We keep getting asked for a mid-century sideboard by people furnishing flats and small houses: a walnut-look box with white fronts on slim splayed legs, holding dishes, linen and cutlery, with the television on top. I'd like to sell 3,000 a year. It has to ship flat, and the buyer should manage with a screwdriver and a household drill. Keep it under 1.45 m wide, between 70 and 90 cm high, no more than 48 cm out from the wall with handles, and under 55 kg built, so two people can shift it. TV feet can be 1.1 m apart.

It should carry a 40 kg television, 10 kg on a shelf and 8 kg in a drawer. 28 cm dinner plates must fit in the cupboards, shelf heights should change without tools, doors should open at least square, and drawers need at least 300 mm of travel. Robot vacuums have to get underneath, so leave 110 mm clear everywhere between the legs. It stands tight against a wall, over skirting up to 12 cm high and 15 mm thick. People will shove it, so allow 300 N sideways at one foot. And it must not tip with everything open, every drawer full and a 25 kg child hanging on one.

We're an ordinary furniture maker: panel, solid-wood and upholstery shops, a finishing line, and the usual suppliers for metalwork, castings, plastics, glass and hardware.

## Design

**What the loads ask for**

The full cabinet carries 40 kg on top, 20 kg on two shelves and 24 kg in three drawers. With about 50 kg of its own, that is 134 kg, or some 330 N a leg. The harder cases are the shove at a foot and the child on a drawer. I settle the box first, then return to those two.

**Where the uprights go**

I choose 1,295 x 394 x 787 mm. The top takes TV feet 1.1 m apart with room at each end, and 394 mm leaves space for a plate, a door and a back.

Inside the sides there is 1,257 mm to span. Drawers at one end would leave a single cupboard about 765 mm wide. With 400 N in the middle of that span, a 22 mm MDF top sags 400 x 765³ / (48 x 1.05e9) = 3.6 mm, more than the 3 mm gap over the doors. With the drawers in the middle, two dividers cut the widest span to 476 mm and the same sum gives 0.9 mm. So the layout is a door, three drawers and a door.

The carcass is MDF, bought faced in walnut foil. Particleboard would be lighter, but I want the top and bottom ends rounded at R15, and a milled radius there would expose its coarse core. MDF mills clean and only needs sealing and colouring. The sides are 18 mm and the dividers 16 mm, which leaves 3.5 mm behind a 12.5 mm cam bore. Front edges get a 1 mm PVC band.

Flat packing rules out glue. Screws down through the top would show, so quarter-turn cams pull the uprights to top and bottom, and 8 mm dowels take the shear. A 3 mm MDF back sits in grooves all round and is screwed to the dividers to keep the box square.

**Holding up the middle**

The dividers stand 246 mm either side of centre, and the legs are out at 470 mm. Each divider brings down about 470 N: half the television, half the drawers, half a shelf and the boards' own weight. A fifth leg would rock on an uneven floor. A thicker bottom would have to be about 37 mm, which adds some 5 kg net and uses up the mass allowance.

A pine beam, 22 x 60 x 1,040 mm, under the middle of the bottom does it for under 1 kg. It is nearly four times as stiff as the board (3.96 against 1.05 kN·m²). Together they settle about 1.4 mm at the dividers, inside the 3 mm gaps round the fronts. The beam hangs down to 125 mm above the floor, so the vacuum still passes.

**Legs that lean and take a shove**

Each leg leans 10 degrees toward its corner, which looks like 7 degrees from the front. 300 N at the foot of a 172 mm leg is 52 N·m. Pressing on the leg's shoulder about 15 mm from the axis, that puts 3.4 kN into the bolt. I won't hang that on one insert in 22 mm MDF.

Instead, a pressed 4 mm steel plate spreads it over four screws; I estimate 430 N on the worst. The plate has a tilted seat with an M8 nut welded behind it. The leg screws in until its shoulder clamps, so the seat sets the lean and it doesn't matter where the thread stops. The legs are turned beech, 39 mm at the top and 24 mm at the foot. Bending at the top is 52 N·m / 5.8 cm³ = 9 MPa, which is low for beech.

**Keeping it on its feet**

The front feet touch the floor 157 mm ahead of mid-depth. With three full drawers out and both doors open, about 82 N·m tips the cabinet and 55 N·m holds it. The child adds 250 N x 0.39 m = 98 N·m, so I'm short by about 125 N·m.

Ballast at the back would need 37 kg. An interlock that lets out one drawer at a time still leaves about 130 N·m against 80. The cabinet always stands at a wall, so the wall holds it. Two steel angle brackets under the top, 800 mm apart, take their wall screws 717 mm above the floor. That is 125 / 0.717 / 2 = 87 N each, and about 190 MPa in the bracket's corner, against a yield of 235 if it is S235; its supplier must confirm the grade before release. The screws are driven from inside the cupboards through notches in the back.

**Doors and drawers**

The doors are inset, 382 x 552 x 16 mm, and hang on the outer sides on two bought 35 mm cup hinges each. The hinges open to 95 degrees, pull shut by themselves and adjust for the gaps. Two soft bumpers on the divider's edge stop each door flush.

A three-quarter-extension slide of 350 mm gives only about 260 mm of travel. I take three-rail ball slides, 35 x 350, which come out the full 350 mm and bring the whole inside of the drawer ahead of the cabinet. They need 12.7 to 13.2 mm a side; I give them 12.95, so the box is 450.1 mm wide in its 476 mm bay. To hold that, the dividers are bored from the slide's face, and the drawer sides' housings are cut to leave 10 mm of wood whatever the board measures.

Drawer sides and backs are 12 mm MDF and the bottom is 5 mm, trapped in four grooves. The 481 x 182 mm fronts go on with cams and dowels.

The shelves are 12 mm MDF, 320 mm deep, on four steel pins each. Six pin heights, 32 mm apart, put the middle slides' screws between two pin holes; the bores overlap in depth, so they must miss each other, and they do by 6 mm.

**How it is made at 3,000 a year**

- **Boards:** sawn, then routed and bored. Grooves have round ends, and blind bores leave a skin. Doors and drawer fronts are white lacquered, with front edges eased 1.5 mm so the paint holds.
- **Beam:** sawn, bored, stained and lacquered, with the grain along its length.
- **Legs, 12,000:** turned, with a profile that never dips and a pilot bore on the axis.
- **Leg plates, 12,000:** blanked and pressed with walls at 45 degrees to the seat and inside radii of two thicknesses at the seat, then zinc plated.
- **Knobs, 15,000:** zinc die castings, chromed. The cap is hollowed to a 2 mm wall and drafted 2 degrees; the stem is cored, then drilled and tapped M4.
- **Bought:** hinges, slides, cams, dowels, pins, bumpers, bands, brackets and screws.

**Order of assembly**

The beam, leg plates and legs go on the bottom, which then stands up. Hinge plates go on the sides and slides on the dividers while they lie flat. The uprights drop on to their bolts and dowels and the lower cams lock. The back slides down its grooves and is screwed to the dividers. The top comes down with its brackets on, the upper cams lock, and the cabinet is fixed to the wall before any drawer goes in. Shelves, doors and drawers follow.

**Check against the brief**

- Width 1,295 mm, height 787 mm, 421 mm from the wall over the knobs: met. TV feet 1.1 m apart: met.
- Mass 49.9 kg: met. MDF is what makes it heavy.
- Clearance 125 mm under the beam, the lowest thing between the legs: met.
- Skirting: met. The rear feet stay 22 mm off the wall and the box starts at 185 mm.
- Television, 40 kg: 0.9 mm of sag in the top, 1.4 mm at the dividers; met on paper when new, inside the 3 mm gaps. MDF creeps, to about three times its first sag under a lasting load, so it isn't shown that the gaps stay open. A long loaded test is due before release, and if they close, the top must be thicker or the beam deeper.
- Shelf, 10 kg: 0.5 mm of sag; met. Drawer, 8 kg: about 1.3 mm in its bottom, and 11 kg with the drawer itself on slides rated 25 kg; met.
- Plates, 280 mm: met, with shelves 320 mm deep and 374.5 - 21 = 353.5 mm clear beside the open door. Doors at 95 degrees against 90, drawers at 350 mm against 300: met.
- Shelf changes without tools: met, but the open door stands about 21 mm inside the cupboard's wall, so the shelf has to be tilted to come out.
- 300 N at a foot: to be tested. I estimate 166 MPa in the plate's seat against a yield of 235.
- Tipping: missed. Anchored, the cabinet stays up on paper, and the wall fixing is to be tested with both doors and all three full drawers open, no interlock, and 25 kg hung on the front of one drawer. Free-standing, it goes over with the full drawers out, so before release it needs an interlock that lets out only one at a time; without the child that leaves 130 - 98 = 32 N·m against 80. With the child it still goes over, so you have to say whether a cabinet that relies on its wall screws will do; I don't have that answer yet. The child also overloads the slides; the anchors save the child, not the drawer. Slides are rated for a spread load, and a child at the front bends them at least twice as hard, so before release they must give way to slides of the same thickness that their maker has proved with 25 kg at the front of a full, open drawer. Both changes add to the 49.9 kg, which has 5.1 kg to spare. Still to be worked out are how the interlock links the three drawers, in the 12.95 mm beside their boxes or the 15 mm behind them, and whose slides have that proof and where their screws then fall. Neither is in the model yet: it has no interlock and still has the slides rated for a spread load.
- Ships flat: met; the boards stack and the legs pack loose.
- Tools: a screwdriver, and the drill for two wall plugs; met.
- 3,000 a year: met by these processes.

design.py (build123d, millimetres) builds the pieces and their assembly, and ends with product, the parts list, where each made piece names the folder of its shop programs. Its other words: bodies: what moves as one, the first standing still; joins: how the copies of a body hold; joints: a tree, each at 0 in the pose drawn; stops: copies that meet at the end of a range; order: each copy with the way it comes from, and how far; show: about six seconds of the product at work; stands: false if it is held, hung or bolted down; mounted: what a wall, door or bench holds; carries: the load of its use; yearly: how many are made in a year; spec: the ratings, loads, sizes and flows of such a product.

FILE: design.py
"""Flat-pack sideboard: two inset doors, three drawers, four splayed legs."""
from math import cos, radians, sin

from build123d import *


WIDTH, DEPTH, HEIGHT = 1295, 394, 787
CLEAR = 185  # floor to underside
SLAB_T, END_R, PROUD = 22, 15, 1  # top and bottom: thickness, end radius, stand-out past the sides
SIDE_T = 18
BAND_T = 1  # edge band on the front edges, within the overall depth
BOARD_T, BAY = 16, 476  # dividers; room between them
THIN_T, BACK_INSET = 3, 10  # back
GROOVE_W, GROOVE_DEEP, PLAY = THIN_T + 1, 5, 1  # room for a thick sheet behind the dividers
OPEN_W, OPEN_H = WIDTH - 2 * (PROUD + SIDE_T), HEIGHT - CLEAR - 2 * SLAB_T
SILL, CEILING = CLEAR + SLAB_T, HEIGHT - SLAB_T
BACK_Y = DEPTH / 2 - BACK_INSET - THIN_T  # the back's inner face
GROOVE_Y = BACK_Y + THIN_T / 2
BACK_W, BACK_H = OPEN_W + 2 * GROOVE_DEEP - PLAY, OPEN_H + 2 * GROOVE_DEEP - PLAY
SLAB_GROOVE_L = BACK_W + 2 * GROOVE_W
BOTH = (-1, 1)

# Fronts
FRONT_T, GAP, EASE = 16, 3, 1.5
FRONT_W, FRONT_H = 481, (OPEN_H - 4 * GAP) / 3
DOOR_W, DOOR_H = (OPEN_W - FRONT_W) / 2 - 2 * GAP, OPEN_H - 2 * GAP
DOOR_X, DOOR_Z = (OPEN_W - DOOR_W) / 2 - GAP, SILL + OPEN_H / 2
DRAWER_ZS = [DOOR_Z + k * (FRONT_H + GAP) for k in (1, 0, -1)]
FRONT_Y = FRONT_T - DEPTH / 2  # the fronts' back faces
KNOB_INSET = 42
DOOR_KNOB = (KNOB_INSET - DOOR_W / 2, DOOR_H / 2 - KNOB_INSET)
BUMPER_H, BUMPER_X, BUMPER_RISE = 2, BAY / 2 + 11, 250
DIVIDER_Y = FRONT_Y + BUMPER_H  # the dividers' front edges

# Bores for the fittings: (diameter, depth)
DOWEL_L, DOWEL_FACE, DOWEL_EDGE = 30, (8, 12), (8, 20)  # 8 x 30 dowel, dry and shut in
BOX_DOWEL_L, BOX_DOWEL_FACE, BOX_DOWEL_EDGE = 25, (6, 10), (6, 17)  # 6 x 25 dowel
CAM_BORE, BOX_CAM_BORE = (15.2, 12.5), (15.2, 9.6)  # 15 mm cams for 16 and 12 mm boards, free to turn
BOLT_PILOT, BOLT_WAY = (5, 12), (7, 30)  # slim cam bolt 34
PIN_BORE = (5, 10)  # system 32 shelf pin
CUP_D = 35  # concealed hinge
CUP_BORE, HINGE_PILOT = (CUP_D + 0.3, 12.5), (2.5, 12.5)
SLIDE_PILOT, BRACKET_PILOT, PLATE_PILOT = (3, 9.5), (3, 18), (3.4, 19)
STUD_NECK, STUD_PILOT = (7.2, 7), (6, 55)  # M8 hanger bolt: its plain middle, its wood thread
BEAM_PILOT, BOX_PILOT, BACK_PILOT = (3.2, 31), (2.8, 27), (2.5, 15)
# Screw seats: (clearance hole, countersink)
BEAM_SEAT, BOX_SEAT, BACK_SEAT = (5.5, 10), (4.5, 8), (4, 7)
KNOB_HOLE = 4.5  # M4

# Carcass joints
JOINT_IN, CAM_B, CAM_TURN = 8, 34, 82  # axis under the cam's face; cam from the edge; locking turn
CAM_YS, DOWEL_YS, BACK_SCREW_PITCH = (-108, 108), (-140, 140), 128
# Each upright's cam face, and the way that it looks along x. A divider is bored from the face that
# carries the slides, so that the board's thickness doesn't change the bay
UPRIGHTS = [(-OPEN_W / 2, 1), (-BAY / 2, 1), (BAY / 2, -1), (OPEN_W / 2, -1)]
JOINTS = [(x - n * JOINT_IN, y) for x, n in UPRIGHTS for y in CAM_YS]
DOWELS = [(x - n * JOINT_IN, y) for x, n in UPRIGHTS for y in DOWEL_YS]
UPRIGHT_ENDS = [(0, -1), (OPEN_H, 1)]  # lower and upper edge, and the way that each looks
CAMS = [(y, h - n * CAM_B) for h, n in UPRIGHT_ENDS for y in CAM_YS]
BACK_SCREW_HS = [OPEN_H / 2 + (k - 1.5) * BACK_SCREW_PITCH for k in range(4)]
BACK_SCREWS = [(s * (BAY + BOARD_T) / 2, h + GROOVE_DEEP) for s in BOTH for h in BACK_SCREW_HS]

# A beam under the middle of the bottom, stained like the legs, carries the dividers' load out to the legs
BEAM_L, BEAM_T, BEAM_H = 1040, 22, 60
BEAM_SCREWS = [(s * x, 0) for s in BOTH for x in (160, 416, 480)]

# Wall anchors, two stud spacings apart: without them, loaded open drawers tip the cabinet
BRACKET_X, BRACKET_L, BRACKET_W, BRACKET_T, BRACKET_HOLES = 400, 60, 20, 2.5, (25, 50)
ANCHOR_DROP, NOTCH_W = 48, 26  # wall screw below the top; the driver reaches it through a notch in the back
NOTCH_DEEP = ANCHOR_DROP + NOTCH_W / 2 + GROOVE_DEEP - PLAY
PLUG_D, PLUG_L, WALL_SCREW_L = 8, 40, 50
BRACKET_SCREWS = [(s * BRACKET_X, DEPTH / 2 - u) for s in BOTH for u in BRACKET_HOLES]

# Shelves, notched over their pins so that they can't slide
SHELF_T, SHELF_GAP, SHELF_D, PIN_INSET, PIN_PITCH = 12, 2, 320, 37, 32
PIN_NOTCH_W, PIN_NOTCH_L, PIN_NOTCH_DEEP = 6, 10, 4
SHELF_W = (OPEN_W - BAY) / 2 - BOARD_T - 2 * SHELF_GAP
SHELF_X, SHELF_Y = (OPEN_W - SHELF_W) / 2 - SHELF_GAP, (DIVIDER_Y + BACK_Y) / 2
PIN_HS = [OPEN_H / 2 + (k - 2.5) * PIN_PITCH for k in range(6)]  # the middle slides' screws lie between two of these holes
PIN_Z = SILL + PIN_HS[2]
SHELF_Z = PIN_Z + PIN_BORE[0] / 2 - PIN_NOTCH_DEEP  # underside
PIN_FACES = [(-OPEN_W / 2, 1), (-BAY / 2 - BOARD_T, -1), (BAY / 2 + BOARD_T, 1), (OPEN_W / 2, -1)]
PIN_YS = (DIVIDER_Y + PIN_INSET, BACK_Y - PIN_INSET)
PIN_HOLES = [(y, h) for y in PIN_YS for h in PIN_HS]
PIN_NOTCHES = [(s * SHELF_W / 2, y - SHELF_Y) for s in BOTH for y in PIN_YS]

# Inset concealed hinge, 35 mm cup
HINGE_RISE, HINGE_OPEN = 186, 95  # above and below the door's middle
CUP_IN, CUP_SCREW_IN, CUP_SCREW_GAP = 26.5, 32.5, 48  # from the side's inner face
ARM_SCREW_BACK, ARM_SCREW_GAP, ARM_PLATE_T, PIVOT_DEEP, PIVOT_IN = 37, 32, 5, 8.6, 11.8
CUP_FLANGE_T, RIB_L, RIB_H = 1.2, 34, 5  # the arm slides on to its plate's rib and clips behind it
CUPS = [(DOOR_W / 2 + GAP - CUP_IN, s * HINGE_RISE) for s in BOTH]
CUP_SCREWS = [(DOOR_W / 2 + GAP - CUP_SCREW_IN, v + s * CUP_SCREW_GAP / 2) for _, v in CUPS for s in BOTH]
ARM_SCREWS = [(FRONT_Y + ARM_SCREW_BACK, OPEN_H / 2 + v + s * ARM_SCREW_GAP / 2) for _, v in CUPS for s in BOTH]

# Ball slide 35 x 350 and drawer box
SLIDE_L, SLIDE_T, RAIL_HOLE, BALL_D, BALL_Z = 350, 12.7, 4.5, 3.2, 7.6
SLIDE_ROOM = SLIDE_T + 0.25  # a slide takes up to 0.5 more than its thickness, never less
OUTER_H, MIDDLE_H, INNER_H = 35, 28, 21
OUTER_HOLES, INNER_HOLES = (37, 165, 325), (35, 175, 315)
BUFFER_T, CATCH_BACK, CATCH_W = 3, 14, 4  # the slide's stops: shut and fully out
BOX_W, BOX_L, BOX_H, BOX_T, BOX_DROP = BAY - 2 * SLIDE_ROOM, 350, 110, 12, 26
BOX_ZS = [z - BOX_DROP for z in DRAWER_ZS]
BOX_FIX_VS, BOX_TAIL = (-26, 26), 10  # cams and screws; the sides run on past the back
HOUSING_W, HOUSING_LEFT = BOX_T + 0.5, 10  # the back's housings are cut to leave so much, whatever the board's thickness
BOX_BACK_W, BOX_BACK_U = BOX_W - 2 * HOUSING_LEFT, BOX_L - BOX_TAIL - BOX_T
TRAY_T, TRAY_RISE = 5, 12  # drawer bottom; its groove above the lower edge
TRAY_W, TRAY_L = BOX_W - 2 * (BOX_T - GROOVE_DEEP) - PLAY, BOX_BACK_U + 2 * GROOVE_DEEP - PLAY
BOX_GROOVE_W, BOX_GROOVE_V = TRAY_T + 0.5, TRAY_RISE - BOX_H / 2
FRONT_GROOVE_L = TRAY_W + BOX_GROOVE_W + PLAY
BOX_CAMS = [(CAM_B, v) for v in BOX_FIX_VS]
BOX_SCREWS = [(BOX_BACK_U + BOX_T / 2, v) for v in BOX_FIX_VS]
FRONT_DOWELS = [(s * (BOX_W - BOX_T) / 2, -BOX_DROP) for s in BOTH]
FRONT_BOLTS = [(x, z + v) for x, z in FRONT_DOWELS for v in BOX_FIX_VS]
OUTER_SCREWS = [(DIVIDER_Y + u, z - SILL) for z in BOX_ZS for u in OUTER_HOLES]
INNER_SCREWS = [(DIVIDER_Y - FRONT_Y + u, 0) for u in INNER_HOLES]

LEG_X, LEG_Y, LEAN = 470, 142, 10
LEG_D, FOOT_D, FOOT_R, LEG_STRAIGHT = 39, 24, 4, 35
PLATE_W, PLATE_T, PLATE_R, PLATE_PITCH, PLATE_HOLE = 86, 4, 10, 66, 5.5
SEAT_D, SEAT_H, SEAT_R, SEAT_HOLE = 50, 14, 8, 10.5  # seat for a DIN 929 M8 weld nut
STUD_OUT, STUD_PLAIN, STUD_IN = 12, 6, 53  # the hanger bolt ends inside the plate's hollow
SEAT_SHIFT = 5  # toward the outer corner, so that the seat's long slope clears the screws
LEG_L = round((CLEAR - SEAT_H - FOOT_R - (FOOT_D / 2 - FOOT_R) * sin(radians(LEAN))) / cos(radians(LEAN)) + FOOT_R, 1)
SEAT = Pos(SEAT_SHIFT, SEAT_SHIFT, SEAT_H) * Rot(0, 0, 45) * Rot(0, LEAN, 0)
CORNERS = [(sx, sy) for sy in BOTH for sx in BOTH]
PLATE_HOLES = [(sx * PLATE_PITCH / 2, sy * PLATE_PITCH / 2) for sx, sy in CORNERS]
PLATE_MIDDLES = [(sx * (LEG_X - SEAT_SHIFT), sy * (LEG_Y - SEAT_SHIFT)) for sx, sy in CORNERS]
PLATE_SCREWS = [(x + u, y + v) for x, y in PLATE_MIDDLES for u, v in PLATE_HOLES]

# Knob
KNOB_D, KNOB_H, RIM_Z, DOME_RISE, RIM_R = 28, 26, 19, 3, 3.5
KNOB_WALL, STEM_D, CORE_D, CORE_TIP, DRAFT = 2, 10, 3.2, 2.2, 2
KNOB_THREAD, KNOB_DRILL = (4, 13), (3.3, 17)  # M4
ROSE_D, ROSE_T, KNOB_WASHER_T, KNOB_SPRING_T = 16, 1.2, 1, 0.9  # rose and washers keep the board from denting

X, Y, Z = Vector(1, 0, 0), Vector(0, 1, 0), Vector(0, 0, 1)
HANG = (Align.CENTER, Align.CENTER, Align.MAX)
STAND = (Align.CENTER, Align.CENTER, Align.MIN)


def at(point, z, x=None):
    return Plane(origin=point, x_dir=x, z_dir=z).location


def board(x0, x1, y0, y1, thickness):
    """Every board lies with its main bored face on z = 0."""
    with Locations(((x0 + x1) / 2, (y0 + y1) / 2)):
        Box(x1 - x0, y1 - y0, thickness, align=HANG)


def bore(points, size, z=0, facing=Z):
    with Locations(*[at((x, y, z), facing) for x, y in points]):
        Hole(size[0] / 2, size[1])


def countersink(points, size, z=0, facing=Z):
    with Locations(*[at((x, y, z), facing) for x, y in points]):
        CounterSinkHole(size[0] / 2, size[1] / 2, counter_sink_angle=90)


def groove(middles, length, width, depth=GROOVE_DEEP, rotation=0, z=0):
    with BuildSketch(Plane.XY.offset(z)) as slot:
        with Locations(*middles):
            SlotOverall(length, width, rotation=rotation)
    extrude(slot.sketch, amount=depth, both=True, mode=Mode.SUBTRACT)


def rounded(front, rear):
    with BuildPart() as p:
        board(-WIDTH / 2, WIDTH / 2, front, rear, SLAB_T)
        fillet(p.edges().filter_by(Axis.Y).group_by(Axis.Z)[0], END_R)
    return p.part


def slab():
    with BuildPart() as p:
        add(rounded(BAND_T - DEPTH / 2, DEPTH / 2))
        groove([(0, GROOVE_Y)], SLAB_GROOVE_L, GROOVE_W)
        bore(DOWELS, DOWEL_FACE)
        bore(JOINTS, BOLT_PILOT)
    return p.part


def make_top():
    with BuildPart() as p:
        add(slab())
        bore(BRACKET_SCREWS, BRACKET_PILOT)
    return p.part


def make_bottom():
    with BuildPart() as p:
        add(slab())
        countersink(BEAM_SCREWS, BEAM_SEAT)
        bore(PLATE_SCREWS, PLATE_PILOT, -SLAB_T, -Z)
    return p.part


def make_beam():
    with BuildPart() as p:
        Box(BEAM_L, BEAM_T, BEAM_H, align=HANG)
        bore(BEAM_SCREWS, BEAM_PILOT)
    return p.part


def upright(front, rear, thickness):
    with BuildPart() as p:
        board(front + BAND_T, rear, 0, OPEN_H, thickness)
        bore(CAMS, CAM_BORE)
        for h, n in UPRIGHT_ENDS:
            bore([(y, h) for y in CAM_YS], BOLT_WAY, -JOINT_IN, n * Y)
            bore([(y, h) for y in DOWEL_YS], DOWEL_EDGE, -JOINT_IN, n * Y)
    return p.part


def make_left_side():
    with BuildPart() as p:
        add(upright(-DEPTH / 2, DEPTH / 2, SIDE_T))
        groove([(GROOVE_Y, OPEN_H / 2)], OPEN_H + 2 * GROOVE_W, GROOVE_W, rotation=90)
        bore(PIN_HOLES, PIN_BORE)
        bore(ARM_SCREWS, HINGE_PILOT)
    return p.part


def make_right_side():
    return make_left_side().mirror(Plane.YZ)


def make_left_divider():
    with BuildPart() as p:
        add(upright(DIVIDER_Y, BACK_Y, BOARD_T))
        bore(OUTER_SCREWS, SLIDE_PILOT)
        bore(PIN_HOLES, PIN_BORE, -BOARD_T, -Z)
        bore([(BACK_Y, h) for h in BACK_SCREW_HS], BACK_PILOT, -BOARD_T / 2, X)
    return p.part


def make_right_divider():
    return make_left_divider().mirror(Plane.YZ)


def make_back():
    with BuildPart() as p:
        with BuildSketch():
            Rectangle(BACK_W, BACK_H, align=(Align.CENTER, Align.MIN))
            with Locations(*[(s * BRACKET_X, BACK_H) for s in BOTH]):  # notches for the wall brackets
                SlotOverall(2 * NOTCH_DEEP, NOTCH_W, rotation=90, mode=Mode.SUBTRACT)
        extrude(amount=-THIN_T)
        countersink(BACK_SCREWS, BACK_SEAT)
    return p.part


def make_shelf():
    with BuildPart() as p:
        board(-SHELF_W / 2, SHELF_W / 2, BAND_T - SHELF_D / 2, SHELF_D / 2, SHELF_T)
        groove(PIN_NOTCHES, 2 * PIN_NOTCH_L, PIN_NOTCH_W, PIN_NOTCH_DEEP)
    return p.part


def front(width, height, knob):
    with BuildPart() as p:
        Box(width, height, FRONT_T, align=HANG)
        fillet(p.edges().group_by(Axis.Z)[0], EASE)
        bore([knob], (KNOB_HOLE, FRONT_T))
    return p.part


def make_left_door():
    with BuildPart() as p:
        add(front(DOOR_W, DOOR_H, DOOR_KNOB))
        bore(CUPS, CUP_BORE)
        bore(CUP_SCREWS, HINGE_PILOT)
    return p.part


def make_right_door():
    return make_left_door().mirror(Plane.YZ)


def make_drawer_front():
    with BuildPart() as p:
        add(front(FRONT_W, FRONT_H, (0, 0)))
        groove([(0, BOX_GROOVE_V - BOX_DROP)], FRONT_GROOVE_L, BOX_GROOVE_W)
        bore(FRONT_BOLTS, BOLT_PILOT)
        bore(FRONT_DOWELS, BOX_DOWEL_FACE)
    return p.part


def make_right_drawer_side():
    """Sawn from strip that is bought wrapped in foil, as is the drawer's back."""
    with BuildPart() as p:
        board(0, BOX_L, -BOX_H / 2, BOX_H / 2, BOX_T)
        groove([(BOX_L / 2, BOX_GROOVE_V)], BOX_L + 2 * BOX_GROOVE_W, BOX_GROOVE_W, z=-BOX_T)
        groove([(BOX_BACK_U + BOX_T / 2, 0)], BOX_H + 2 * HOUSING_W, HOUSING_W, BOX_T - HOUSING_LEFT, 90, -BOX_T)
        bore(BOX_CAMS, BOX_CAM_BORE)
        bore([(0, v) for v in BOX_FIX_VS], BOLT_WAY, -BOX_T / 2, -X)
        bore([(0, 0)], BOX_DOWEL_EDGE, -BOX_T / 2, -X)
        bore(INNER_SCREWS, SLIDE_PILOT)
        countersink(BOX_SCREWS, BOX_SEAT)
    return p.part


def make_left_drawer_side():
    return make_right_drawer_side().mirror(Plane.YZ)


def make_drawer_back():
    with BuildPart() as p:
        Box(BOX_BACK_W, BOX_H, BOX_T, align=HANG)
        groove([(0, BOX_GROOVE_V)], BOX_BACK_W + 2 * BOX_GROOVE_W, BOX_GROOVE_W)
        for s in BOTH:
            bore([(s * BOX_BACK_W / 2, v) for v in BOX_FIX_VS], BOX_PILOT, -BOX_T / 2, s * X)
    return p.part


def make_drawer_bottom():
    with BuildPart() as p:
        Box(TRAY_W, TRAY_L, TRAY_T, align=HANG)
    return p.part


def leg_outline():
    """Half section from the top (y = 0) to the foot."""
    with BuildSketch() as s:
        with BuildLine():
            Polyline((FOOT_D / 2, LEG_L), (0, LEG_L), (0, 0), (LEG_D / 2, 0), (LEG_D / 2, LEG_STRAIGHT))
            TangentArc((LEG_D / 2, LEG_STRAIGHT), (FOOT_D / 2, LEG_L), tangent=(0, 1))
        make_face()
        fillet(s.vertices().group_by(Axis.Y)[-1].sort_by(Axis.X)[-1], FOOT_R)
    return s.sketch


def make_leg():
    with BuildPart() as p:
        with BuildSketch(Plane.XZ):
            add(leg_outline())
        revolve(axis=Axis.Z)
        bore([(0, 0)], STUD_PILOT, facing=-Z)
        bore([(0, 0)], STUD_NECK, facing=-Z)
    return p.part


def plate_form(rise, width):
    """All that lies under the leg plate's inner (rise 0) or outer (rise PLATE_T) face."""
    top_r = SEAT_D / 2 - (PLATE_T - rise) * (2 ** 0.5 - 1)  # walls at 45 degrees
    with BuildPart() as p:
        with Locations(SEAT * Pos(0, 0, rise - PLATE_T)):
            Cone(top_r + 2 * SEAT_H, top_r, 2 * SEAT_H, align=HANG)
        fillet(p.edges().sort_by(Axis.Z)[-1], SEAT_R + rise)
        split(bisect_by=Plane.XY.offset(rise))
        with Locations((0, 0, rise)):
            Box(width, width, 20 + rise, align=HANG)
        fillet(p.edges().filter_by(GeomType.ELLIPSE), SEAT_R + PLATE_T - rise)
    return p.part


def make_leg_plate():
    with BuildPart() as p:
        add(plate_form(PLATE_T, PLATE_W))
        fillet(p.edges().filter_by(Axis.Z), PLATE_R)
        add(plate_form(0, 2 * PLATE_W), mode=Mode.SUBTRACT)
        bore(PLATE_HOLES, (PLATE_HOLE, PLATE_T), PLATE_T)
        with Locations(SEAT):
            Hole(SEAT_HOLE / 2)
    return p.part


def knob_casting():
    """A domed cap, hollow from behind, on a drafted and cored stem."""
    r, slope, shoulder = KNOB_D / 2, sin(radians(DRAFT)), KNOB_H - DOME_RISE
    skirt, stem = r - slope * (shoulder - RIM_Z), STEM_D / 2 + slope * shoulder
    roof = shoulder - KNOB_WALL / 2
    with BuildPart() as p:
        with BuildSketch(Plane.XZ) as s:
            with BuildLine():
                TangentArc((0, KNOB_H), (skirt, shoulder), tangent=(1, 0))
                Polyline((skirt, shoulder), (r, RIM_Z), (r - KNOB_WALL, RIM_Z), (skirt - KNOB_WALL - 0.2, roof),
                         (stem, shoulder), (STEM_D / 2, 0), (0, 0), (0, KNOB_H))
            make_face()
            fillet(s.vertices().filter_by_position(Axis.Y, roof, shoulder).sort_by(Axis.X)[:-1], RIM_R - KNOB_WALL)
            fillet(s.vertices().filter_by_position(Axis.Y, roof, shoulder).sort_by(Axis.X)[-1], RIM_R)
        revolve(axis=Axis.Z)
        with BuildPart(mode=Mode.SUBTRACT) as pin:
            Cone(CORE_D / 2, CORE_TIP / 2, roof, align=STAND)
            fillet(pin.edges().sort_by(Axis.Z)[-1], CORE_TIP / 3)
    return p.part


def make_knob():
    with BuildPart() as p:
        add(knob_casting())
        bore([(0, 0)], KNOB_DRILL, facing=-Z)
        bore([(0, 0)], KNOB_THREAD, facing=-Z)
    return p.part


# Bought parts, to their main sizes
def turned(*outline):
    with BuildPart() as p:
        with BuildSketch(Plane.XZ):
            Polygon((0, outline[0][1]), *outline, (0, outline[-1][1]), align=None)
        revolve(axis=Axis.Z)
    return p.part


def recessed(screw, z, span):
    with BuildPart() as p:
        add(screw)
        with Locations((0, 0, z)):
            Box(span, span / 5, span * 0.8, mode=Mode.SUBTRACT)
            Box(span / 5, span, span * 0.8, mode=Mode.SUBTRACT)
    return p.part


def make_band(width, height):
    with BuildPart() as p:
        Box(width, BAND_T, height, align=(Align.CENTER, Align.MIN, Align.CENTER))
    return p.part


def make_slab_band():
    return rounded(-DEPTH / 2, BAND_T - DEPTH / 2)


def make_wood_screw(d, length):
    return recessed(turned((0.04 * d, -length), (d / 2, 1.2 * d - length), (d / 2, -d / 2), (d, 0)), 0, d)


def make_knob_screw():
    return recessed(turned((1.5, -30), (2, -29.5), (2, 0), (4, 0), (4, 1.4), (2.5, 3.1)), 3.1, 4)

def make_pan_screw(d, length):
    return recessed(turned((0.1 * d, -length), (d / 2, 0.8 * d - length), (d / 2, 0), (0.95 * d, 0), (0.95 * d, 0.48 * d),
                           (0.63 * d, 0.83 * d)), 0.83 * d, d)


def make_slide_screw():
    """Blunt, with thread to its tip, and a low head that the middle rail passes over."""
    return recessed(turned((1.4, -10), (2, -9.3), (2, 0), (3.75, 0), (3.75, 0.8), (2.8, 1.6)), 1.6, 3)


def make_wall_plug():
    with BuildPart() as p:
        add(turned((PLUG_D / 2 - 1, -PLUG_L), (PLUG_D / 2, 3 - PLUG_L), (PLUG_D / 2, 0)))
        Hole(1.8)
    return p.part

def make_washer(hole, d, thickness):
    with BuildPart() as p:
        Cylinder(d / 2, thickness, align=STAND)
        Hole(hole / 2)
    return p.part


def make_spring_washer(hole, d, thickness):
    """Pressed flat, as under the tightened screw."""
    with BuildPart() as p:
        add(make_washer(hole, d, thickness))
        with Locations(Location((d / 2, 0, thickness / 2), (30, 0, 0))):
            Box(d / 2, 0.3, 4 * thickness, mode=Mode.SUBTRACT)
    return p.part


def make_weld_nut():
    with BuildPart() as p:
        with BuildSketch():
            RegularPolygon(7, 6, major_radius=False)
        extrude(amount=-6.5)
        Cylinder(5.2, 0.9, align=STAND)  # pilot collar
        Hole(4)
    return p.part


def make_hanger_bolt():
    return turned((1.2, -STUD_IN), (4, 8 - STUD_IN), (4, -STUD_PLAIN - 1), (3.55, -STUD_PLAIN), (3.55, 0), (4, 0),
                  (4, STUD_OUT - 0.75), (3.25, STUD_OUT))


def make_dowel(d, length):
    r, half = d / 2, length / 2
    return turned((r - 1, -half), (r, 1 - half), (r, half - 1), (r - 1, half))  # without its flutes


def make_shelf_pin():
    return turned((2, -7.5), (2.5, -7), (2.5, 0), (3.5, 0), (3.5, 1.5), (2.5, 1.5), (2.5, 8), (2, 8.5))


def make_bumper():
    return turned((3.35, -BUMPER_H), (4, 0))


def make_cam_bolt():
    head = CAM_B - 4.1  # the face that the cam pulls on
    return recessed(turned((2, -11), (3.1, -9), (3.1, 0), (3.4, 0), (3.4, head - 5), (2, head - 4),
                           (2, head), (3.4, head + 0.5), (3.4, head + 1.7), (2.6, head + 2.5)), head + 2.5, 4)


def make_cam(height, axis):
    with BuildPart() as p:
        Cylinder(7.5, height, align=HANG)
        with Locations((1.1, 0, 4 - axis)):  # the eccentric track draws the bolt's head in
            Cylinder(5, height, align=HANG, mode=Mode.SUBTRACT)
        with BuildSketch(Plane.XZ):  # slot for the bolt's neck
            with Locations((6.75, -axis)):
                Rectangle(7.5, 4.6)
        revolve(axis=Axis.Z, revolution_arc=200, mode=Mode.SUBTRACT)
        with Locations((7.5, 0, 3.7 - axis)):  # mouth
            Box(15, 7.4, height, align=HANG, mode=Mode.SUBTRACT)
    return recessed(p.part, 1.5, 7.5)


def hinge_rib(mode):
    with BuildSketch(Plane.YZ.offset(ARM_SCREW_BACK + 20)) as dovetail:
        with Locations((0, ARM_PLATE_T)):
            Polygon((-3.5, 0), (3.5, 0), (5, RIB_H), (-5, RIB_H), align=None)
    extrude(dovetail.sketch, amount=-RIB_L, mode=mode)


def make_hinge_plate():
    u = ARM_SCREW_BACK
    with BuildPart() as p:
        with BuildSketch():
            with Locations((u, 0)):
                SlotOverall(ARM_SCREW_GAP + 14, 14, rotation=90)
                Rectangle(40, 16)
        extrude(amount=ARM_PLATE_T)
        countersink([(u, s * ARM_SCREW_GAP / 2) for s in BOTH], (4.2, 7), ARM_PLATE_T)
        hinge_rib(Mode.ADD)
    return p.part


def make_hinge_arm():
    u, neck, roof = ARM_SCREW_BACK, PIVOT_IN + 11, ARM_PLATE_T + RIB_H
    with BuildPart() as p:
        with Locations((u - 3, 0, ARM_PLATE_T)):
            Box(46, 13, 10, align=STAND)
        fillet(p.edges().filter_by(Axis.X).group_by(Axis.Z)[-1], 1.5)
        hinge_rib(Mode.SUBTRACT)
        with Locations((u + 10, 0, roof)):
            Box(20, 7, 5, align=STAND, mode=Mode.SUBTRACT)
        with BuildSketch(Plane.XZ):  # spring tongue with its barb
            with Locations((u, roof)):
                Polygon((0, 0), (20, 0), (20, -0.5), (21, -0.5), (24, 0.7), (0, 0.7), align=None)
        extrude(amount=3, both=True)
        with Locations((u - 17, 0, 15), (u - 6, 0, 15)):  # screws for side and depth
            Cylinder(3.2, 1.6)
            Box(5, 1, 1.6, mode=Mode.SUBTRACT)
        with BuildSketch(Plane.XZ):
            Polygon((-PIVOT_DEEP - 2.1, neck), (3, neck), (u - 25, 8), (u - 25, 15), (5, neck + 5), (-PIVOT_DEEP - 2.1, neck + 5), align=None)
            with Locations((-PIVOT_DEEP - 1.35, PIVOT_IN + 6)):
                Rectangle(1.5, 12)
            with Locations((-PIVOT_DEEP, PIVOT_IN)):
                Circle(1.5)
                Circle(1.03, mode=Mode.SUBTRACT)
        extrude(amount=3.8, both=True)
    return p.part


def make_hinge_cup():
    r = CUP_D / 2
    with BuildPart() as p:
        with BuildSketch(Plane.YZ):  # flange
            with Locations((0, CUP_IN)):
                Circle(r + 1.2)
            with Locations((0, CUP_SCREW_IN)):
                SlotOverall(62, 13)
                with GridLocations(CUP_SCREW_GAP, 0, 2, 1):
                    Circle(2.1, mode=Mode.SUBTRACT)
        extrude(amount=CUP_FLANGE_T)
        with Locations(at((CUP_FLANGE_T, 0, CUP_IN), X)):
            Cylinder(r, 12.7, align=HANG)
            Hole(r - 0.6, 12.2)
        with Locations(at((-PIVOT_DEEP, 0, PIVOT_IN), Y)):
            Cylinder(1, 14.8)
    return p.part


def channel(height, web, lip, turned_in, rear, nose):
    """A slide's rail of 1 mm steel; the drawer opens along +x."""
    deep, middle = abs(lip - web), (web + lip) / 2
    with BuildPart() as p:
        with BuildSketch(Plane.YZ.offset(rear)):
            with Locations((0, middle)):
                Rectangle(height, deep)
                Rectangle(height - 2, deep - 2, mode=Mode.SUBTRACT)
            with Locations((0, lip)):
                Rectangle(height - 2 - 2 * turned_in, 4, mode=Mode.SUBTRACT)
        extrude(amount=nose - rear)
        fillet(p.edges().filter_by(Axis.X).group_by(Axis.Z)[0 if web < lip else -1], 1)
    return p.part


def ball_rows(x, outer, inner):
    return Locations(*[at((x, s * (outer + inner - 2) / 4, BALL_Z), X) for s in BOTH])


def make_cabinet_rail():
    """Without its height slots and the jaws on its buffer that hold the drawer shut"""
    with BuildPart() as p:
        add(channel(OUTER_H, 0, SLIDE_T - 1.8, 1.5, -SLIDE_L, 0))
        with ball_rows(0, OUTER_H, MIDDLE_H):
            Hole(BALL_D / 2 + 0.05)
        with ball_rows(-0.02 * SLIDE_L, OUTER_H, MIDDLE_H + 1):  # front stops for the balls
            Box(2.6, 2.6, 2, align=STAND)
        with Locations((BUFFER_T / 2 - SLIDE_L, 0)):  # rear stop with its buffer: the drawer's front rests flush
            Box(BUFFER_T, OUTER_H / 3, SLIDE_T - 0.5, align=STAND)
        bore([(-u, 0) for u in OUTER_HOLES], (RAIL_HOLE, 1), 1)
    return p.part


def make_middle_rail():
    with BuildPart() as p:
        add(channel(MIDDLE_H, 3.4, SLIDE_T - 1.4, 1.5, BUFFER_T - SLIDE_L, -1))
        bore([(-u, 0) for u in OUTER_HOLES], (10, 2), 5)  # the cabinet rail's screws pass here
        with ball_rows(-0.74 * SLIDE_L, OUTER_H, MIDDLE_H):
            Cylinder(BALL_D / 2, 0.44 * SLIDE_L)
        with ball_rows(-0.26 * SLIDE_L, MIDDLE_H, INNER_H):
            Cylinder(BALL_D / 2, 0.44 * SLIDE_L)
    return p.part


def make_slide_catch():
    """Sprung pawl on the middle rail. It gives way as the drawer goes in, and is pressed aside to take the drawer out."""
    with BuildPart() as p:
        with Locations((5 - CATCH_BACK, 0, 4.4)):
            Box(10, CATCH_W, 3.6, align=STAND)
        chamfer(p.edges().filter_by(Axis.Z).group_by(Axis.X)[-1], 1.5)
    return p.part


def make_drawer_rail():
    """The slide's side float is drawn into this rail's depth"""
    with BuildPart() as p:
        add(channel(INNER_H, SLIDE_ROOM, 5.2, 0, BUFFER_T - SLIDE_L, 0))
        with Locations((-CATCH_BACK - SLIDE_L / 2 - 3, 0, SLIDE_ROOM)):  # lug that meets the catch
            Box(6, CATCH_W, 7, align=HANG)
        with Locations((BUFFER_T - SLIDE_L + 0.5, 0, SLIDE_ROOM)):  # tail that meets the buffer
            Box(1, OUTER_H / 3, 4.5, align=HANG)
        with ball_rows(0, MIDDLE_H, INNER_H):
            Hole(BALL_D / 2 + 0.05)
        bore([(-u, 0) for u in INNER_HOLES], (RAIL_HOLE, 1), SLIDE_ROOM)
    return p.part


def make_wall_bracket():
    """The corner lies on the origin, the wall at x = 0."""
    leg, t = BRACKET_L, BRACKET_T
    with BuildPart() as p:
        with BuildSketch(Plane.XZ) as s:
            Polygon((-leg, 0), (0, 0), (0, leg), (-t, leg), (-t, t), (-leg, t), align=None)
            fillet(s.vertices().group_by(Axis.X)[-1].sort_by(Axis.Y)[0], 2 * t)
            fillet(s.vertices().group_by(Axis.X)[-2].sort_by(Axis.Y)[0], t)
        extrude(amount=BRACKET_W / 2, both=True)
        bore([(-u, 0) for u in BRACKET_HOLES], (4.8, t), t)
        bore([(0, 0)], (5.5, t), ANCHOR_DROP, X)  # for the wall screw
    return p.part


# Places
PLATES = [at((*middle, CLEAR), -Z, (*corner, 0)) * Rot(0, 0, -45) for middle, corner in zip(PLATE_MIDDLES, CORNERS)]
SLABS = [at((0, 0, SILL), Z, X), at((0, 0, CEILING), -Z, -X)]
HINGES = [at((s * OPEN_W / 2, FRONT_Y, DOOR_Z + v), -s * X, Y) for s in BOTH for _, v in CUPS]
SLIDES = [at((s * BAY / 2, DIVIDER_Y, z), -s * X, -Y) for z in BOX_ZS for s in BOTH]
CAM_SEATS = [at((x, y, SILL + h - end * CAM_B), n * X, end * Z) for h, end in UPRIGHT_ENDS for x, n in UPRIGHTS for y in CAM_YS]
BOX_CAM_SEATS = [at((s * BOX_W / 2, FRONT_Y + u, z + v), s * X, -Y) for z in BOX_ZS for s in BOTH for u, v in BOX_CAMS]
ANCHORS = [at((s * BRACKET_X, DEPTH / 2, CEILING - ANCHOR_DROP), -Y) for s in BOTH]
KNOBS = [(0, z) for z in DRAWER_ZS] + [(s * (DOOR_X + DOOR_KNOB[0]), DOOR_Z + DOOR_KNOB[1]) for s in BOTH]

if __name__ == "__main__":
    leg, plate, knob, shelf = make_leg(), make_leg_plate(), make_knob(), make_shelf()
    drawer_front, drawer_back, tray = make_drawer_front(), make_drawer_back(), make_drawer_bottom()
    left_wall, right_wall = make_left_drawer_side(), make_right_drawer_side()
    nut, stud, plate_screw = make_weld_nut(), make_hanger_bolt(), make_pan_screw(4.8, 22)
    slab_band, side_band = make_slab_band(), make_band(SIDE_T, OPEN_H)
    divider_band, shelf_band = make_band(BOARD_T, OPEN_H), make_band(SHELF_W, SHELF_T)
    rose, knob_washer = make_washer(4.3, ROSE_D, ROSE_T), make_washer(4.3, 12, KNOB_WASHER_T)
    knob_lock, knob_screw = make_spring_washer(4.6, 7.6, KNOB_SPRING_T), make_knob_screw()
    cam, box_cam, cam_bolt = make_cam(12, JOINT_IN), make_cam(9.5, BOX_T / 2), make_cam_bolt()
    dowel, box_dowel = make_dowel(DOWEL_FACE[0], DOWEL_L), make_dowel(BOX_DOWEL_FACE[0], BOX_DOWEL_L)
    hinge_plate, arm, cup = make_hinge_plate(), make_hinge_arm(), make_hinge_cup()
    outer, middle, catch, inner = make_cabinet_rail(), make_middle_rail(), make_slide_catch(), make_drawer_rail()
    pin, bumper, bracket, plug = make_shelf_pin(), make_bumper(), make_wall_bracket(), make_wall_plug()
    beam_screw, box_screw, small_screw = make_wood_screw(5, 50), make_wood_screw(4, 35), make_wood_screw(3.5, 16)
    cup_screw, slide_screw = make_pan_screw(3.5, 13), make_slide_screw()
    bracket_screw, wall_screw = make_pan_screw(4.2, 19), make_pan_screw(4.8, WALL_SCREW_L)
    assembly = Compound(children=[
        SLABS[0] * make_bottom(),  # Bottom-1
        SLABS[1] * make_top(),  # Top-1
        Pos(0, 0, CLEAR) * make_beam(),  # Beam-1
        at((-OPEN_W / 2, 0, SILL), X, Y) * make_left_side(),  # Left side-1
        at((OPEN_W / 2, 0, SILL), -X, -Y) * make_right_side(),  # Right side-1
        at((-BAY / 2, 0, SILL), X, Y) * make_left_divider(),  # Left divider-1
        at((BAY / 2, 0, SILL), -X, -Y) * make_right_divider(),  # Right divider-1
        at((0, BACK_Y + THIN_T, SILL - GROOVE_DEEP), Y, -X) * make_back(),  # Back-1
        *[at((s * SHELF_X, SHELF_Y, SHELF_Z), -Z, -X) * shelf for s in BOTH],  # Shelf
        *[place * slab_band for place in SLABS],  # Slab band
        *[Pos(s * (OPEN_W + SIDE_T) / 2, -DEPTH / 2, DOOR_Z) * side_band for s in BOTH],  # Side band
        *[Pos(s * (BAY + BOARD_T) / 2, DIVIDER_Y, DOOR_Z) * divider_band for s in BOTH],  # Divider band
        *[Pos(s * SHELF_X, SHELF_Y - SHELF_D / 2, SHELF_Z + SHELF_T / 2) * shelf_band for s in BOTH],  # Shelf band
        at((-DOOR_X, FRONT_Y, DOOR_Z), Y, -X) * make_left_door(),  # Left door-1
        at((DOOR_X, FRONT_Y, DOOR_Z), Y, -X) * make_right_door(),  # Right door-1
        *[at((0, FRONT_Y, z), Y, -X) * drawer_front for z in DRAWER_ZS],  # Drawer front
        *[at((-BOX_W / 2, FRONT_Y, z), -X, -Y) * left_wall for z in BOX_ZS],  # Left drawer side
        *[at((BOX_W / 2, FRONT_Y, z), X, Y) * right_wall for z in BOX_ZS],  # Right drawer side
        *[at((0, FRONT_Y + BOX_BACK_U, z), -Y, X) * drawer_back for z in BOX_ZS],  # Drawer back
        *[Pos(0, FRONT_Y + BOX_BACK_U / 2, z + BOX_GROOVE_V - BOX_GROOVE_W / 2 + TRAY_T) * tray for z in BOX_ZS],  # Drawer bottom
        *[at((x, -DEPTH / 2 - ROSE_T, z), -Y) * knob for x, z in KNOBS],  # Knob
        *[at((x, -DEPTH / 2, z), -Y) * rose for x, z in KNOBS],  # Knob rose
        *[at((x, FRONT_Y, z), Y) * knob_washer for x, z in KNOBS],  # Knob washer
        *[at((x, FRONT_Y + KNOB_WASHER_T, z), Y) * knob_lock for x, z in KNOBS],  # Knob lock washer
        *[at((x, FRONT_Y + KNOB_WASHER_T + KNOB_SPRING_T, z), Y) * knob_screw for x, z in KNOBS],  # Knob screw
        *[place * SEAT * leg for place in PLATES],  # Leg
        *[place * plate for place in PLATES],  # Leg plate
        *[place * SEAT * Pos(0, 0, -PLATE_T) * nut for place in PLATES],  # Weld nut
        *[place * SEAT * Rot(180, 0, 0) * stud for place in PLATES],  # Hanger bolt
        *[at((x, y, CLEAR - PLATE_T), -Z) * plate_screw for x, y in PLATE_SCREWS],  # Plate screw
        *[Pos(x, y, SILL) * beam_screw for x, y in BEAM_SCREWS],  # Beam screw
        *[Pos(x, y, z + DOWEL_L / 2) * dowel for z in (SILL - DOWEL_FACE[1], CEILING - DOWEL_EDGE[1]) for x, y in DOWELS],  # Dowel
        *[at((x, y, SILL + h), -end * Z) * cam_bolt for h, end in UPRIGHT_ENDS for x, y in JOINTS],  # Cam bolt
        *[place * Rot(0, 0, -CAM_TURN) * cam for place in CAM_SEATS],  # Cam
        *[at((x, BACK_Y + THIN_T, SILL - GROOVE_DEEP + h), Y) * small_screw for x, h in BACK_SCREWS],  # Back screw
        *[at((s * BRACKET_X, DEPTH / 2, CEILING), -Z, Y) * bracket for s in BOTH],  # Wall bracket
        *[at((x, y, CEILING - BRACKET_T), -Z) * bracket_screw for x, y in BRACKET_SCREWS],  # Bracket screw
        *[place * plug for place in ANCHORS],  # Wall plug
        *[place * Pos(0, 0, BRACKET_T) * wall_screw for place in ANCHORS],  # Wall screw
        *[at((x, y, PIN_Z), n * X) * pin for x, n in PIN_FACES for y in PIN_YS],  # Shelf pin
        *[at((s * BUMPER_X, DIVIDER_Y, DOOR_Z + k * BUMPER_RISE), Y) * bumper for s in BOTH for k in BOTH],  # Bumper
        *[place * hinge_plate for place in HINGES],  # Hinge plate
        *[place * arm for place in HINGES],  # Hinge arm
        *[place * cup for place in HINGES],  # Hinge cup
        *[at((s * (OPEN_W / 2 - ARM_PLATE_T), y, SILL + h), -s * X) * small_screw for s in BOTH for y, h in ARM_SCREWS],  # Arm screw
        *[at((s * (DOOR_X + u), FRONT_Y + CUP_FLANGE_T, DOOR_Z + v), Y) * cup_screw for s in BOTH for u, v in CUP_SCREWS],  # Cup screw
        *[place * outer for place in SLIDES],  # Cabinet rail
        *[place * middle for place in SLIDES],  # Middle rail
        *[place * catch for place in SLIDES],  # Slide catch
        *[place * inner for place in SLIDES],  # Drawer rail
        *[place * Pos(-u, 0, 1) * slide_screw for place in SLIDES for u in OUTER_HOLES],  # Slide screw
        *[place * at((-u, 0, SLIDE_ROOM - 1), -Z) * slide_screw for place in SLIDES for u in INNER_HOLES],  # Slide screw
        *[at((x, FRONT_Y, z + v), Y) * cam_bolt for z in DRAWER_ZS for x, v in FRONT_BOLTS],  # Cam bolt
        *[at((x, FRONT_Y - BOX_DOWEL_FACE[1] + BOX_DOWEL_L / 2, z + v), Y) * box_dowel for z in DRAWER_ZS for x, v in FRONT_DOWELS],  # Drawer dowel
        *[place * Rot(0, 0, -CAM_TURN) * box_cam for place in BOX_CAM_SEATS],  # Drawer cam
        *[at((s * BOX_W / 2, FRONT_Y + u, z + v), s * X) * box_screw for z in BOX_ZS for s in BOTH for u, v in BOX_SCREWS],  # Drawer screw
    ])


def copies(piece, count, group=0):
    """The names of a piece's copies, taken so many at a time."""
    return [f"{piece}-{group * count + k + 1}" for k in range(count)]


def made(name, material, finish, **more):
    return {name: {"folder": name.lower().replace(" ", "_"), "material": material, "finish": finish, **more}}


def unit(name, grams, material="zinc steel", finish="zinc steel", **more):
    return {"bought": name, "material": material, "finish": finish, "grams": grams, **more}


def thread(male, d, pitch, z0, z1):
    return {"male": male, "d": d, "pitch": pitch, "from": [0, 0, z0], "to": [0, 0, z1]}


def put(names, way, travel=60):
    return {"put": [names] if isinstance(names, str) else names, "from": way, "travel": travel}


def lock(name, place):
    way = place.z_axis.direction
    return put(name, way, 20) | {"turn": {"at": place.position, "axis": way, "angle": CAM_TURN}}


def slide(body, on, side, z, **more):
    return {"name": body, "type": "slide", "on": on, "moves": body, "at": [side * (BAY - SLIDE_T) / 2, DIVIDER_Y, z],
            "axis": -Y, "range": [0, SLIDE_L / 2], **more}


def stop(joint, value, *between):
    return {"joint": joint, "at": value, "between": list(between)}


def drawn(*strokes):
    """The three drawers, each pulled out so far; the middle rails go half the way."""
    return {f"{body} {k + 1}": mm / 2 for k, mm in enumerate(strokes) for body in ("left runner", "right runner", "drawer")}


def group(name, steps, way, travel=60):
    return [{"group": name, "steps": steps}, put(f"@{name}", way, travel)]


def banded(panel):
    return [{"put": [panel]}, put(BANDS[panel], -Y)]


def leg_steps(k):
    way = (PLATES[k] * SEAT).z_axis.direction
    return [*group(f"plate {k + 1}", [{"put": [f"Leg plate-{k + 1}"]}, put(f"Weld nut-{k + 1}", -way)], -Z),
            put(copies("Plate screw", 4, k), -Z),
            *group(f"leg {k + 1}", [{"put": [f"Leg-{k + 1}"]}, put(f"Hanger bolt-{k + 1}", -way, 80)], way)]


def upright_steps(i, hand):
    way = -BOTH[i] * X
    side = [*banded(f"{hand} side-1"), put(copies("Hinge plate", 2, i), way), put(copies("Arm screw", 4, i), way)]
    divider = banded(f"{hand} divider-1")
    for n in range(i, 6, 2):
        divider += [put([f"{piece}-{n + 1}" for piece in ("Cabinet rail", "Middle rail", "Slide catch")], way), put(copies("Slide screw", 3, n), way)]
    return group(f"side {i + 1}", side, Z) + group(f"divider {i + 1}", divider, Z)

def shelf_steps(i):
    return [{"group": f"shelf {i + 1}", "steps": banded(f"Shelf-{i + 1}")}, {"put": [f"@shelf {i + 1}"], "path": [10 * Z, -400 * Y]}]


def knob_steps(n):
    return [put(f"{piece}-{n}", way) for piece, way in KNOB_SET.items()]


def door_steps(i, name):
    steps = [{"put": [f"{name}-1"]}, *knob_steps(i + 4)]
    steps += [put([f"Hinge cup-{n}", f"Hinge arm-{n}"], Y) for n in (2 * i + 1, 2 * i + 2)]
    return group(f"door {i + 1}", steps + [put(copies("Cup screw", 4, i), Y)], -Y, 100)

def drawer_steps(k):
    face = [{"put": [f"Drawer front-{k + 1}"]}, *knob_steps(k + 1), put(copies("Cam bolt", 4, k + 4), Y), put(copies("Drawer dowel", 2, k), Y)]
    steps = [{"put": [f"Drawer back-{k + 1}"]}]
    for n, (s, hand) in enumerate(zip(BOTH, HANDS), 2 * k):
        steps += [put(f"{hand} drawer side-{k + 1}", s * X), put(copies("Drawer screw", 2, n), s * X),
                  put(f"Drawer rail-{n + 1}", s * X), put(copies("Slide screw", 3, n + 6), s * X)]
    steps += [put(f"Drawer bottom-{k + 1}", -Y, 400), *group(f"front {k + 1}", face, -Y), *map(lock, copies("Drawer cam", 4, k), BOX_CAM_SEATS[4 * k:])]
    return [{"group": f"drawer {k + 1}", "steps": steps},
            put(f"@drawer {k + 1}", -Y, 400) | {"aside": dict.fromkeys(copies("Slide catch", 2, k), (CATCH_W + 0.5) * Z)}]


WALNUT, WHITE = "walnut", "#f0f1ec paint"
HINGE = "clip-on concealed hinge with cross plate, 35 mm cup, inset, self-closing, 95 deg"
SLIDE = "three-rail ball slide 35 x 350 with release catch and buffer, full extension, 25 kg"
HANDS, DOORS = ("Left", "Right"), ("Left door", "Right door")
KNOB_SET = {"Knob rose": -Y, "Knob": -Y, "Knob washer": Y, "Knob lock washer": Y, "Knob screw": Y}
BANDS = {"Bottom-1": "Slab band-1", "Top-1": "Slab band-2", "Left side-1": "Side band-1", "Right side-1": "Side band-2",
         "Left divider-1": "Divider band-1", "Right divider-1": "Divider band-2", "Shelf-1": "Shelf band-1", "Shelf-2": "Shelf band-2"}
pieces, bodies, joints, stops = {}, {"carcass": ["Bottom-1"]}, [], []
for name in ("Top", "Bottom", "Left side", "Right side", "Left divider", "Right divider", "Back", "Shelf",
             "Left drawer side", "Right drawer side", "Drawer back", "Drawer bottom"):
    pieces |= made(name, "MDF", WALNUT)
for name in (*DOORS, "Drawer front"):
    pieces |= made(name, "MDF", WHITE)
for name, width, grams in (("Slab", SLAB_T, 40), ("Side", SIDE_T, 14), ("Divider", BOARD_T, 12.5), ("Shelf", SHELF_T, 6.2)):
    pieces[f"{name} band"] = unit(f"PVC edge band {BAND_T} mm, walnut, for {width} mm board, trimmed flush", grams, "PVC", WALNUT)
for i, (name, s) in enumerate(zip(DOORS, BOTH)):
    bodies[name.lower()] = [f"{name}-1", *[f"{piece}-{i + 4}" for piece in KNOB_SET], *copies("Hinge cup", 2, i), *copies("Cup screw", 4, i)]
    joints.append({"name": name.lower(), "type": "hinge", "on": "carcass", "moves": name.lower(), "axis": s * Z,
                   "at": [s * (OPEN_W / 2 - PIVOT_IN), FRONT_Y - PIVOT_DEEP, DOOR_Z], "range": [0, HINGE_OPEN],
                   "holds_by": [f"Hinge cup-{2 * i + 1}", f"Hinge arm-{2 * i + 1}"]})
    stops.append(stop(name.lower(), 0, f"{name}-1", f"Bumper-{2 * i + 1}"))
for k, z in enumerate(BOX_ZS):
    left, right, drawer = f"left runner {k + 1}", f"right runner {k + 1}", f"drawer {k + 1}"
    for n, runner in enumerate((left, right), 2 * k + 1):
        bodies[runner] = [f"Middle rail-{n}", f"Slide catch-{n}"]
        stops += [stop(runner, end, f"Middle rail-{n}", f"Cabinet rail-{n}") for end in (0, SLIDE_L / 2)]
    bodies[drawer] = copies("Cam bolt", 4, k + 4) + copies("Slide screw", 6, k + 3) + [copy for piece, count in {
        "Drawer front": 1, "Left drawer side": 1, "Right drawer side": 1, "Drawer back": 1, "Drawer bottom": 1, **dict.fromkeys(KNOB_SET, 1),
        "Drawer cam": 4, "Drawer dowel": 2, "Drawer screw": 4, "Drawer rail": 2}.items() for copy in copies(piece, count, k)]
    # The drawer rides on both middle rails and takes them along together, half of its way
    joints += [slide(left, "carcass", -1, z), slide(right, "carcass", 1, z, after={left: SLIDE_L / 2}), slide(drawer, left, -1, z)]
    stops += [stop(drawer, end, f"Drawer rail-{2 * k + 1}", f"{piece}-{2 * k + 1}") for end, piece in ((0, "Cabinet rail"), (SLIDE_L / 2, "Slide catch"))]

product = {
    "name": "Mid-century sideboard",
    "yearly": 3000,
    "pieces": {
        **pieces,
        **made("Beam", "pine", WALNUT),
        **made("Leg", "beech", WALNUT),
        **made("Leg plate", "mild steel S235", "zinc steel"),
        **made("Knob", "zinc", "chrome", threads=[thread(False, KNOB_THREAD[0], 0.7, 0, KNOB_THREAD[1])]),
        "Hinge plate": unit(HINGE, 22, "mild steel", "nickel-plated steel"),
        "Hinge arm": unit(HINGE, 26, "mild steel", "nickel-plated steel"),
        "Hinge cup": unit(HINGE, 19, "mild steel", "nickel-plated steel"),
        "Cabinet rail": unit(SLIDE, 130), "Middle rail": unit(SLIDE, 122), "Drawer rail": unit(SLIDE, 98),
        "Slide catch": unit(SLIDE, 0.2, "PA6", "black plastic"),
        "Slide screw": unit("Euro screw 4 x 10 for a 3 mm hole, low pan head", 1.2, threads=[thread(True, 4, -1.6, 0, -10)]),
        "Cam": unit("cabinet cam fitting 15 x 12, board 16, for bolt 24 or 34, zinc", 7.4, "zinc", "zinc"),
        "Drawer cam": unit("cabinet cam fitting 15 x 9.5, board 12, for bolt 34, zinc", 5.5, "zinc", "zinc"),
        "Cam bolt": unit("slim cam connector bolt 34 for a 7 mm bore, wood thread, 5 mm hole", 9.5, threads=[thread(True, 6.2, -2.2, 0, -11)]),
        "Dowel": unit("wood dowel 8 x 30, beech, fluted", 1, "beech", "beech"),
        "Drawer dowel": unit("wood dowel 6 x 25, beech, fluted", 0.47, "beech", "beech"),
        "Shelf pin": unit("shelf support pin 5 x 16, steel, 15 kg", 2.7, "mild steel", "nickel"),
        "Hanger bolt": unit("furniture leg hanger bolt M8 x 65, short metric end, zinc steel", 17,
                            threads=[thread(True, 8, 1.25, 0, STUD_OUT), thread(True, 8, -3.6, -STUD_PLAIN, -STUD_IN)]),
        "Weld nut": unit("hexagon weld nut DIN 929 M8", 5.5, "mild steel", threads=[thread(False, 8, 1.25, -6.5, 0.9)]),
        "Wall bracket": unit("anti-tip angle bracket 60 x 60 x 20 x 2.5", 44),
        "Wall plug": unit("nylon wall plug 8 x 40", 1.3, "PA6", "grey plastic"),
        "Bumper": {"bought": "FOOT 8x2"},
        "Knob rose": unit("knob backplate 16 x 1.2 for M4, chromed", 1.8, "mild steel", "chrome"),
        "Knob washer": unit("large or penny washer ISO7093 M4, 12 x 1, zinc steel", 0.77, "mild steel"),
        "Knob lock washer": unit("spring lock washer M4, DIN 127 B, 4.1 x 7.6 x 0.9", 0.186),
        "Knob screw": {"bought": "ISO7045 M4x30"},
        "Plate screw": {"bought": "TAPPING 4.8x22"}, "Cup screw": {"bought": "TAPPING 3.5x13"},
        "Bracket screw": {"bought": "TAPPING 4.2x19"}, "Wall screw": {"bought": "TAPPING 4.8x50"},
        "Beam screw": {"bought": "WOOD 5x50"}, "Drawer screw": {"bought": "WOOD 4x35"},
        "Back screw": {"bought": "WOOD 3.5x16"}, "Arm screw": {"bought": "WOOD 3.5x16"},
    },
    "bodies": bodies,
    "joins": [
        *[[f"Weld nut-{n}", f"Leg plate-{n}", "weld"] for n in range(1, 5)],
        *[[band, panel, "glue"] for panel, band in BANDS.items()],  # hot melt
        *[[f"Shelf-{i + 1}", pin, "rests"] for i in (0, 1) for pin in copies("Shelf pin", 4, i)],
        *[[bumper, f"Divider band-{i + 1}", "glue"] for i in (0, 1) for bumper in copies("Bumper", 2, i)],  # self-adhesive
        *[[f"Hinge arm-{n}", f"Hinge plate-{n}", "snap"] for n in range(1, 5)],
    ],
    "joints": joints,
    "stops": stops,
    "order": [
        *banded("Bottom-1"), put("Beam-1", -Z), put(copies("Beam screw", len(BEAM_SCREWS)), Z),
        *[step for k in range(4) for step in leg_steps(k)],
        put(copies("Cam bolt", 8), Z), put(copies("Dowel", 8), Z), *upright_steps(0, "Left"), *upright_steps(1, "Right"),
        *map(lock, copies("Cam", 8), CAM_SEATS),
        put("Back-1", Z, 600), put(copies("Back screw", len(BACK_SCREWS)), Y), put(copies("Dowel", 8, 1), Z),
        *group("top", [*banded("Top-1"), put(copies("Cam bolt", 8, 1), -Z), put(copies("Wall bracket", 2), -Z), put(copies("Bracket screw", 4), -Z)], Z, 80),
        *map(lock, copies("Cam", 8, 1), CAM_SEATS[8:]),
        put(copies("Wall plug", 2), Y), put(copies("Wall screw", 2), -Y, 400),
        *[put(copies("Shelf pin", 2, k), n * X, 20) for k, (_, n) in enumerate(PIN_FACES)],
        *shelf_steps(0), *shelf_steps(1), put(copies("Bumper", 4), -Y),
        *door_steps(0, "Left door"), *door_steps(1, "Right door"),
        *[step for k in (2, 1, 0) for step in drawer_steps(k)],
    ],
    "show": [
        {"move": {"left door": HINGE_OPEN, "right door": HINGE_OPEN}, "seconds": 1.5},
        {"move": drawn(SLIDE_L, 0, 0), "seconds": 1.2},
        {"move": drawn(80, 190, 300), "seconds": 1.5},
        {"move": {joint["name"]: 0 for joint in joints}, "seconds": 1.8},
    ],
    "carries": [{"on": ["Top-1"], "newtons": 400}, *[{"on": [shelf], "newtons": 100} for shelf in copies("Shelf", 2)],
                *[{"on": [tray], "newtons": 80} for tray in copies("Drawer bottom", 3)]],
    "stands": False, "mounted": copies("Wall plug", 2),  # its legs bear it, and the wall keeps it from tipping
    "spec": {"size": [WIDTH, DEPTH + ROSE_T + KNOB_H + WALL_SCREW_L - BRACKET_T, HEIGHT], "grams": 49900},
}
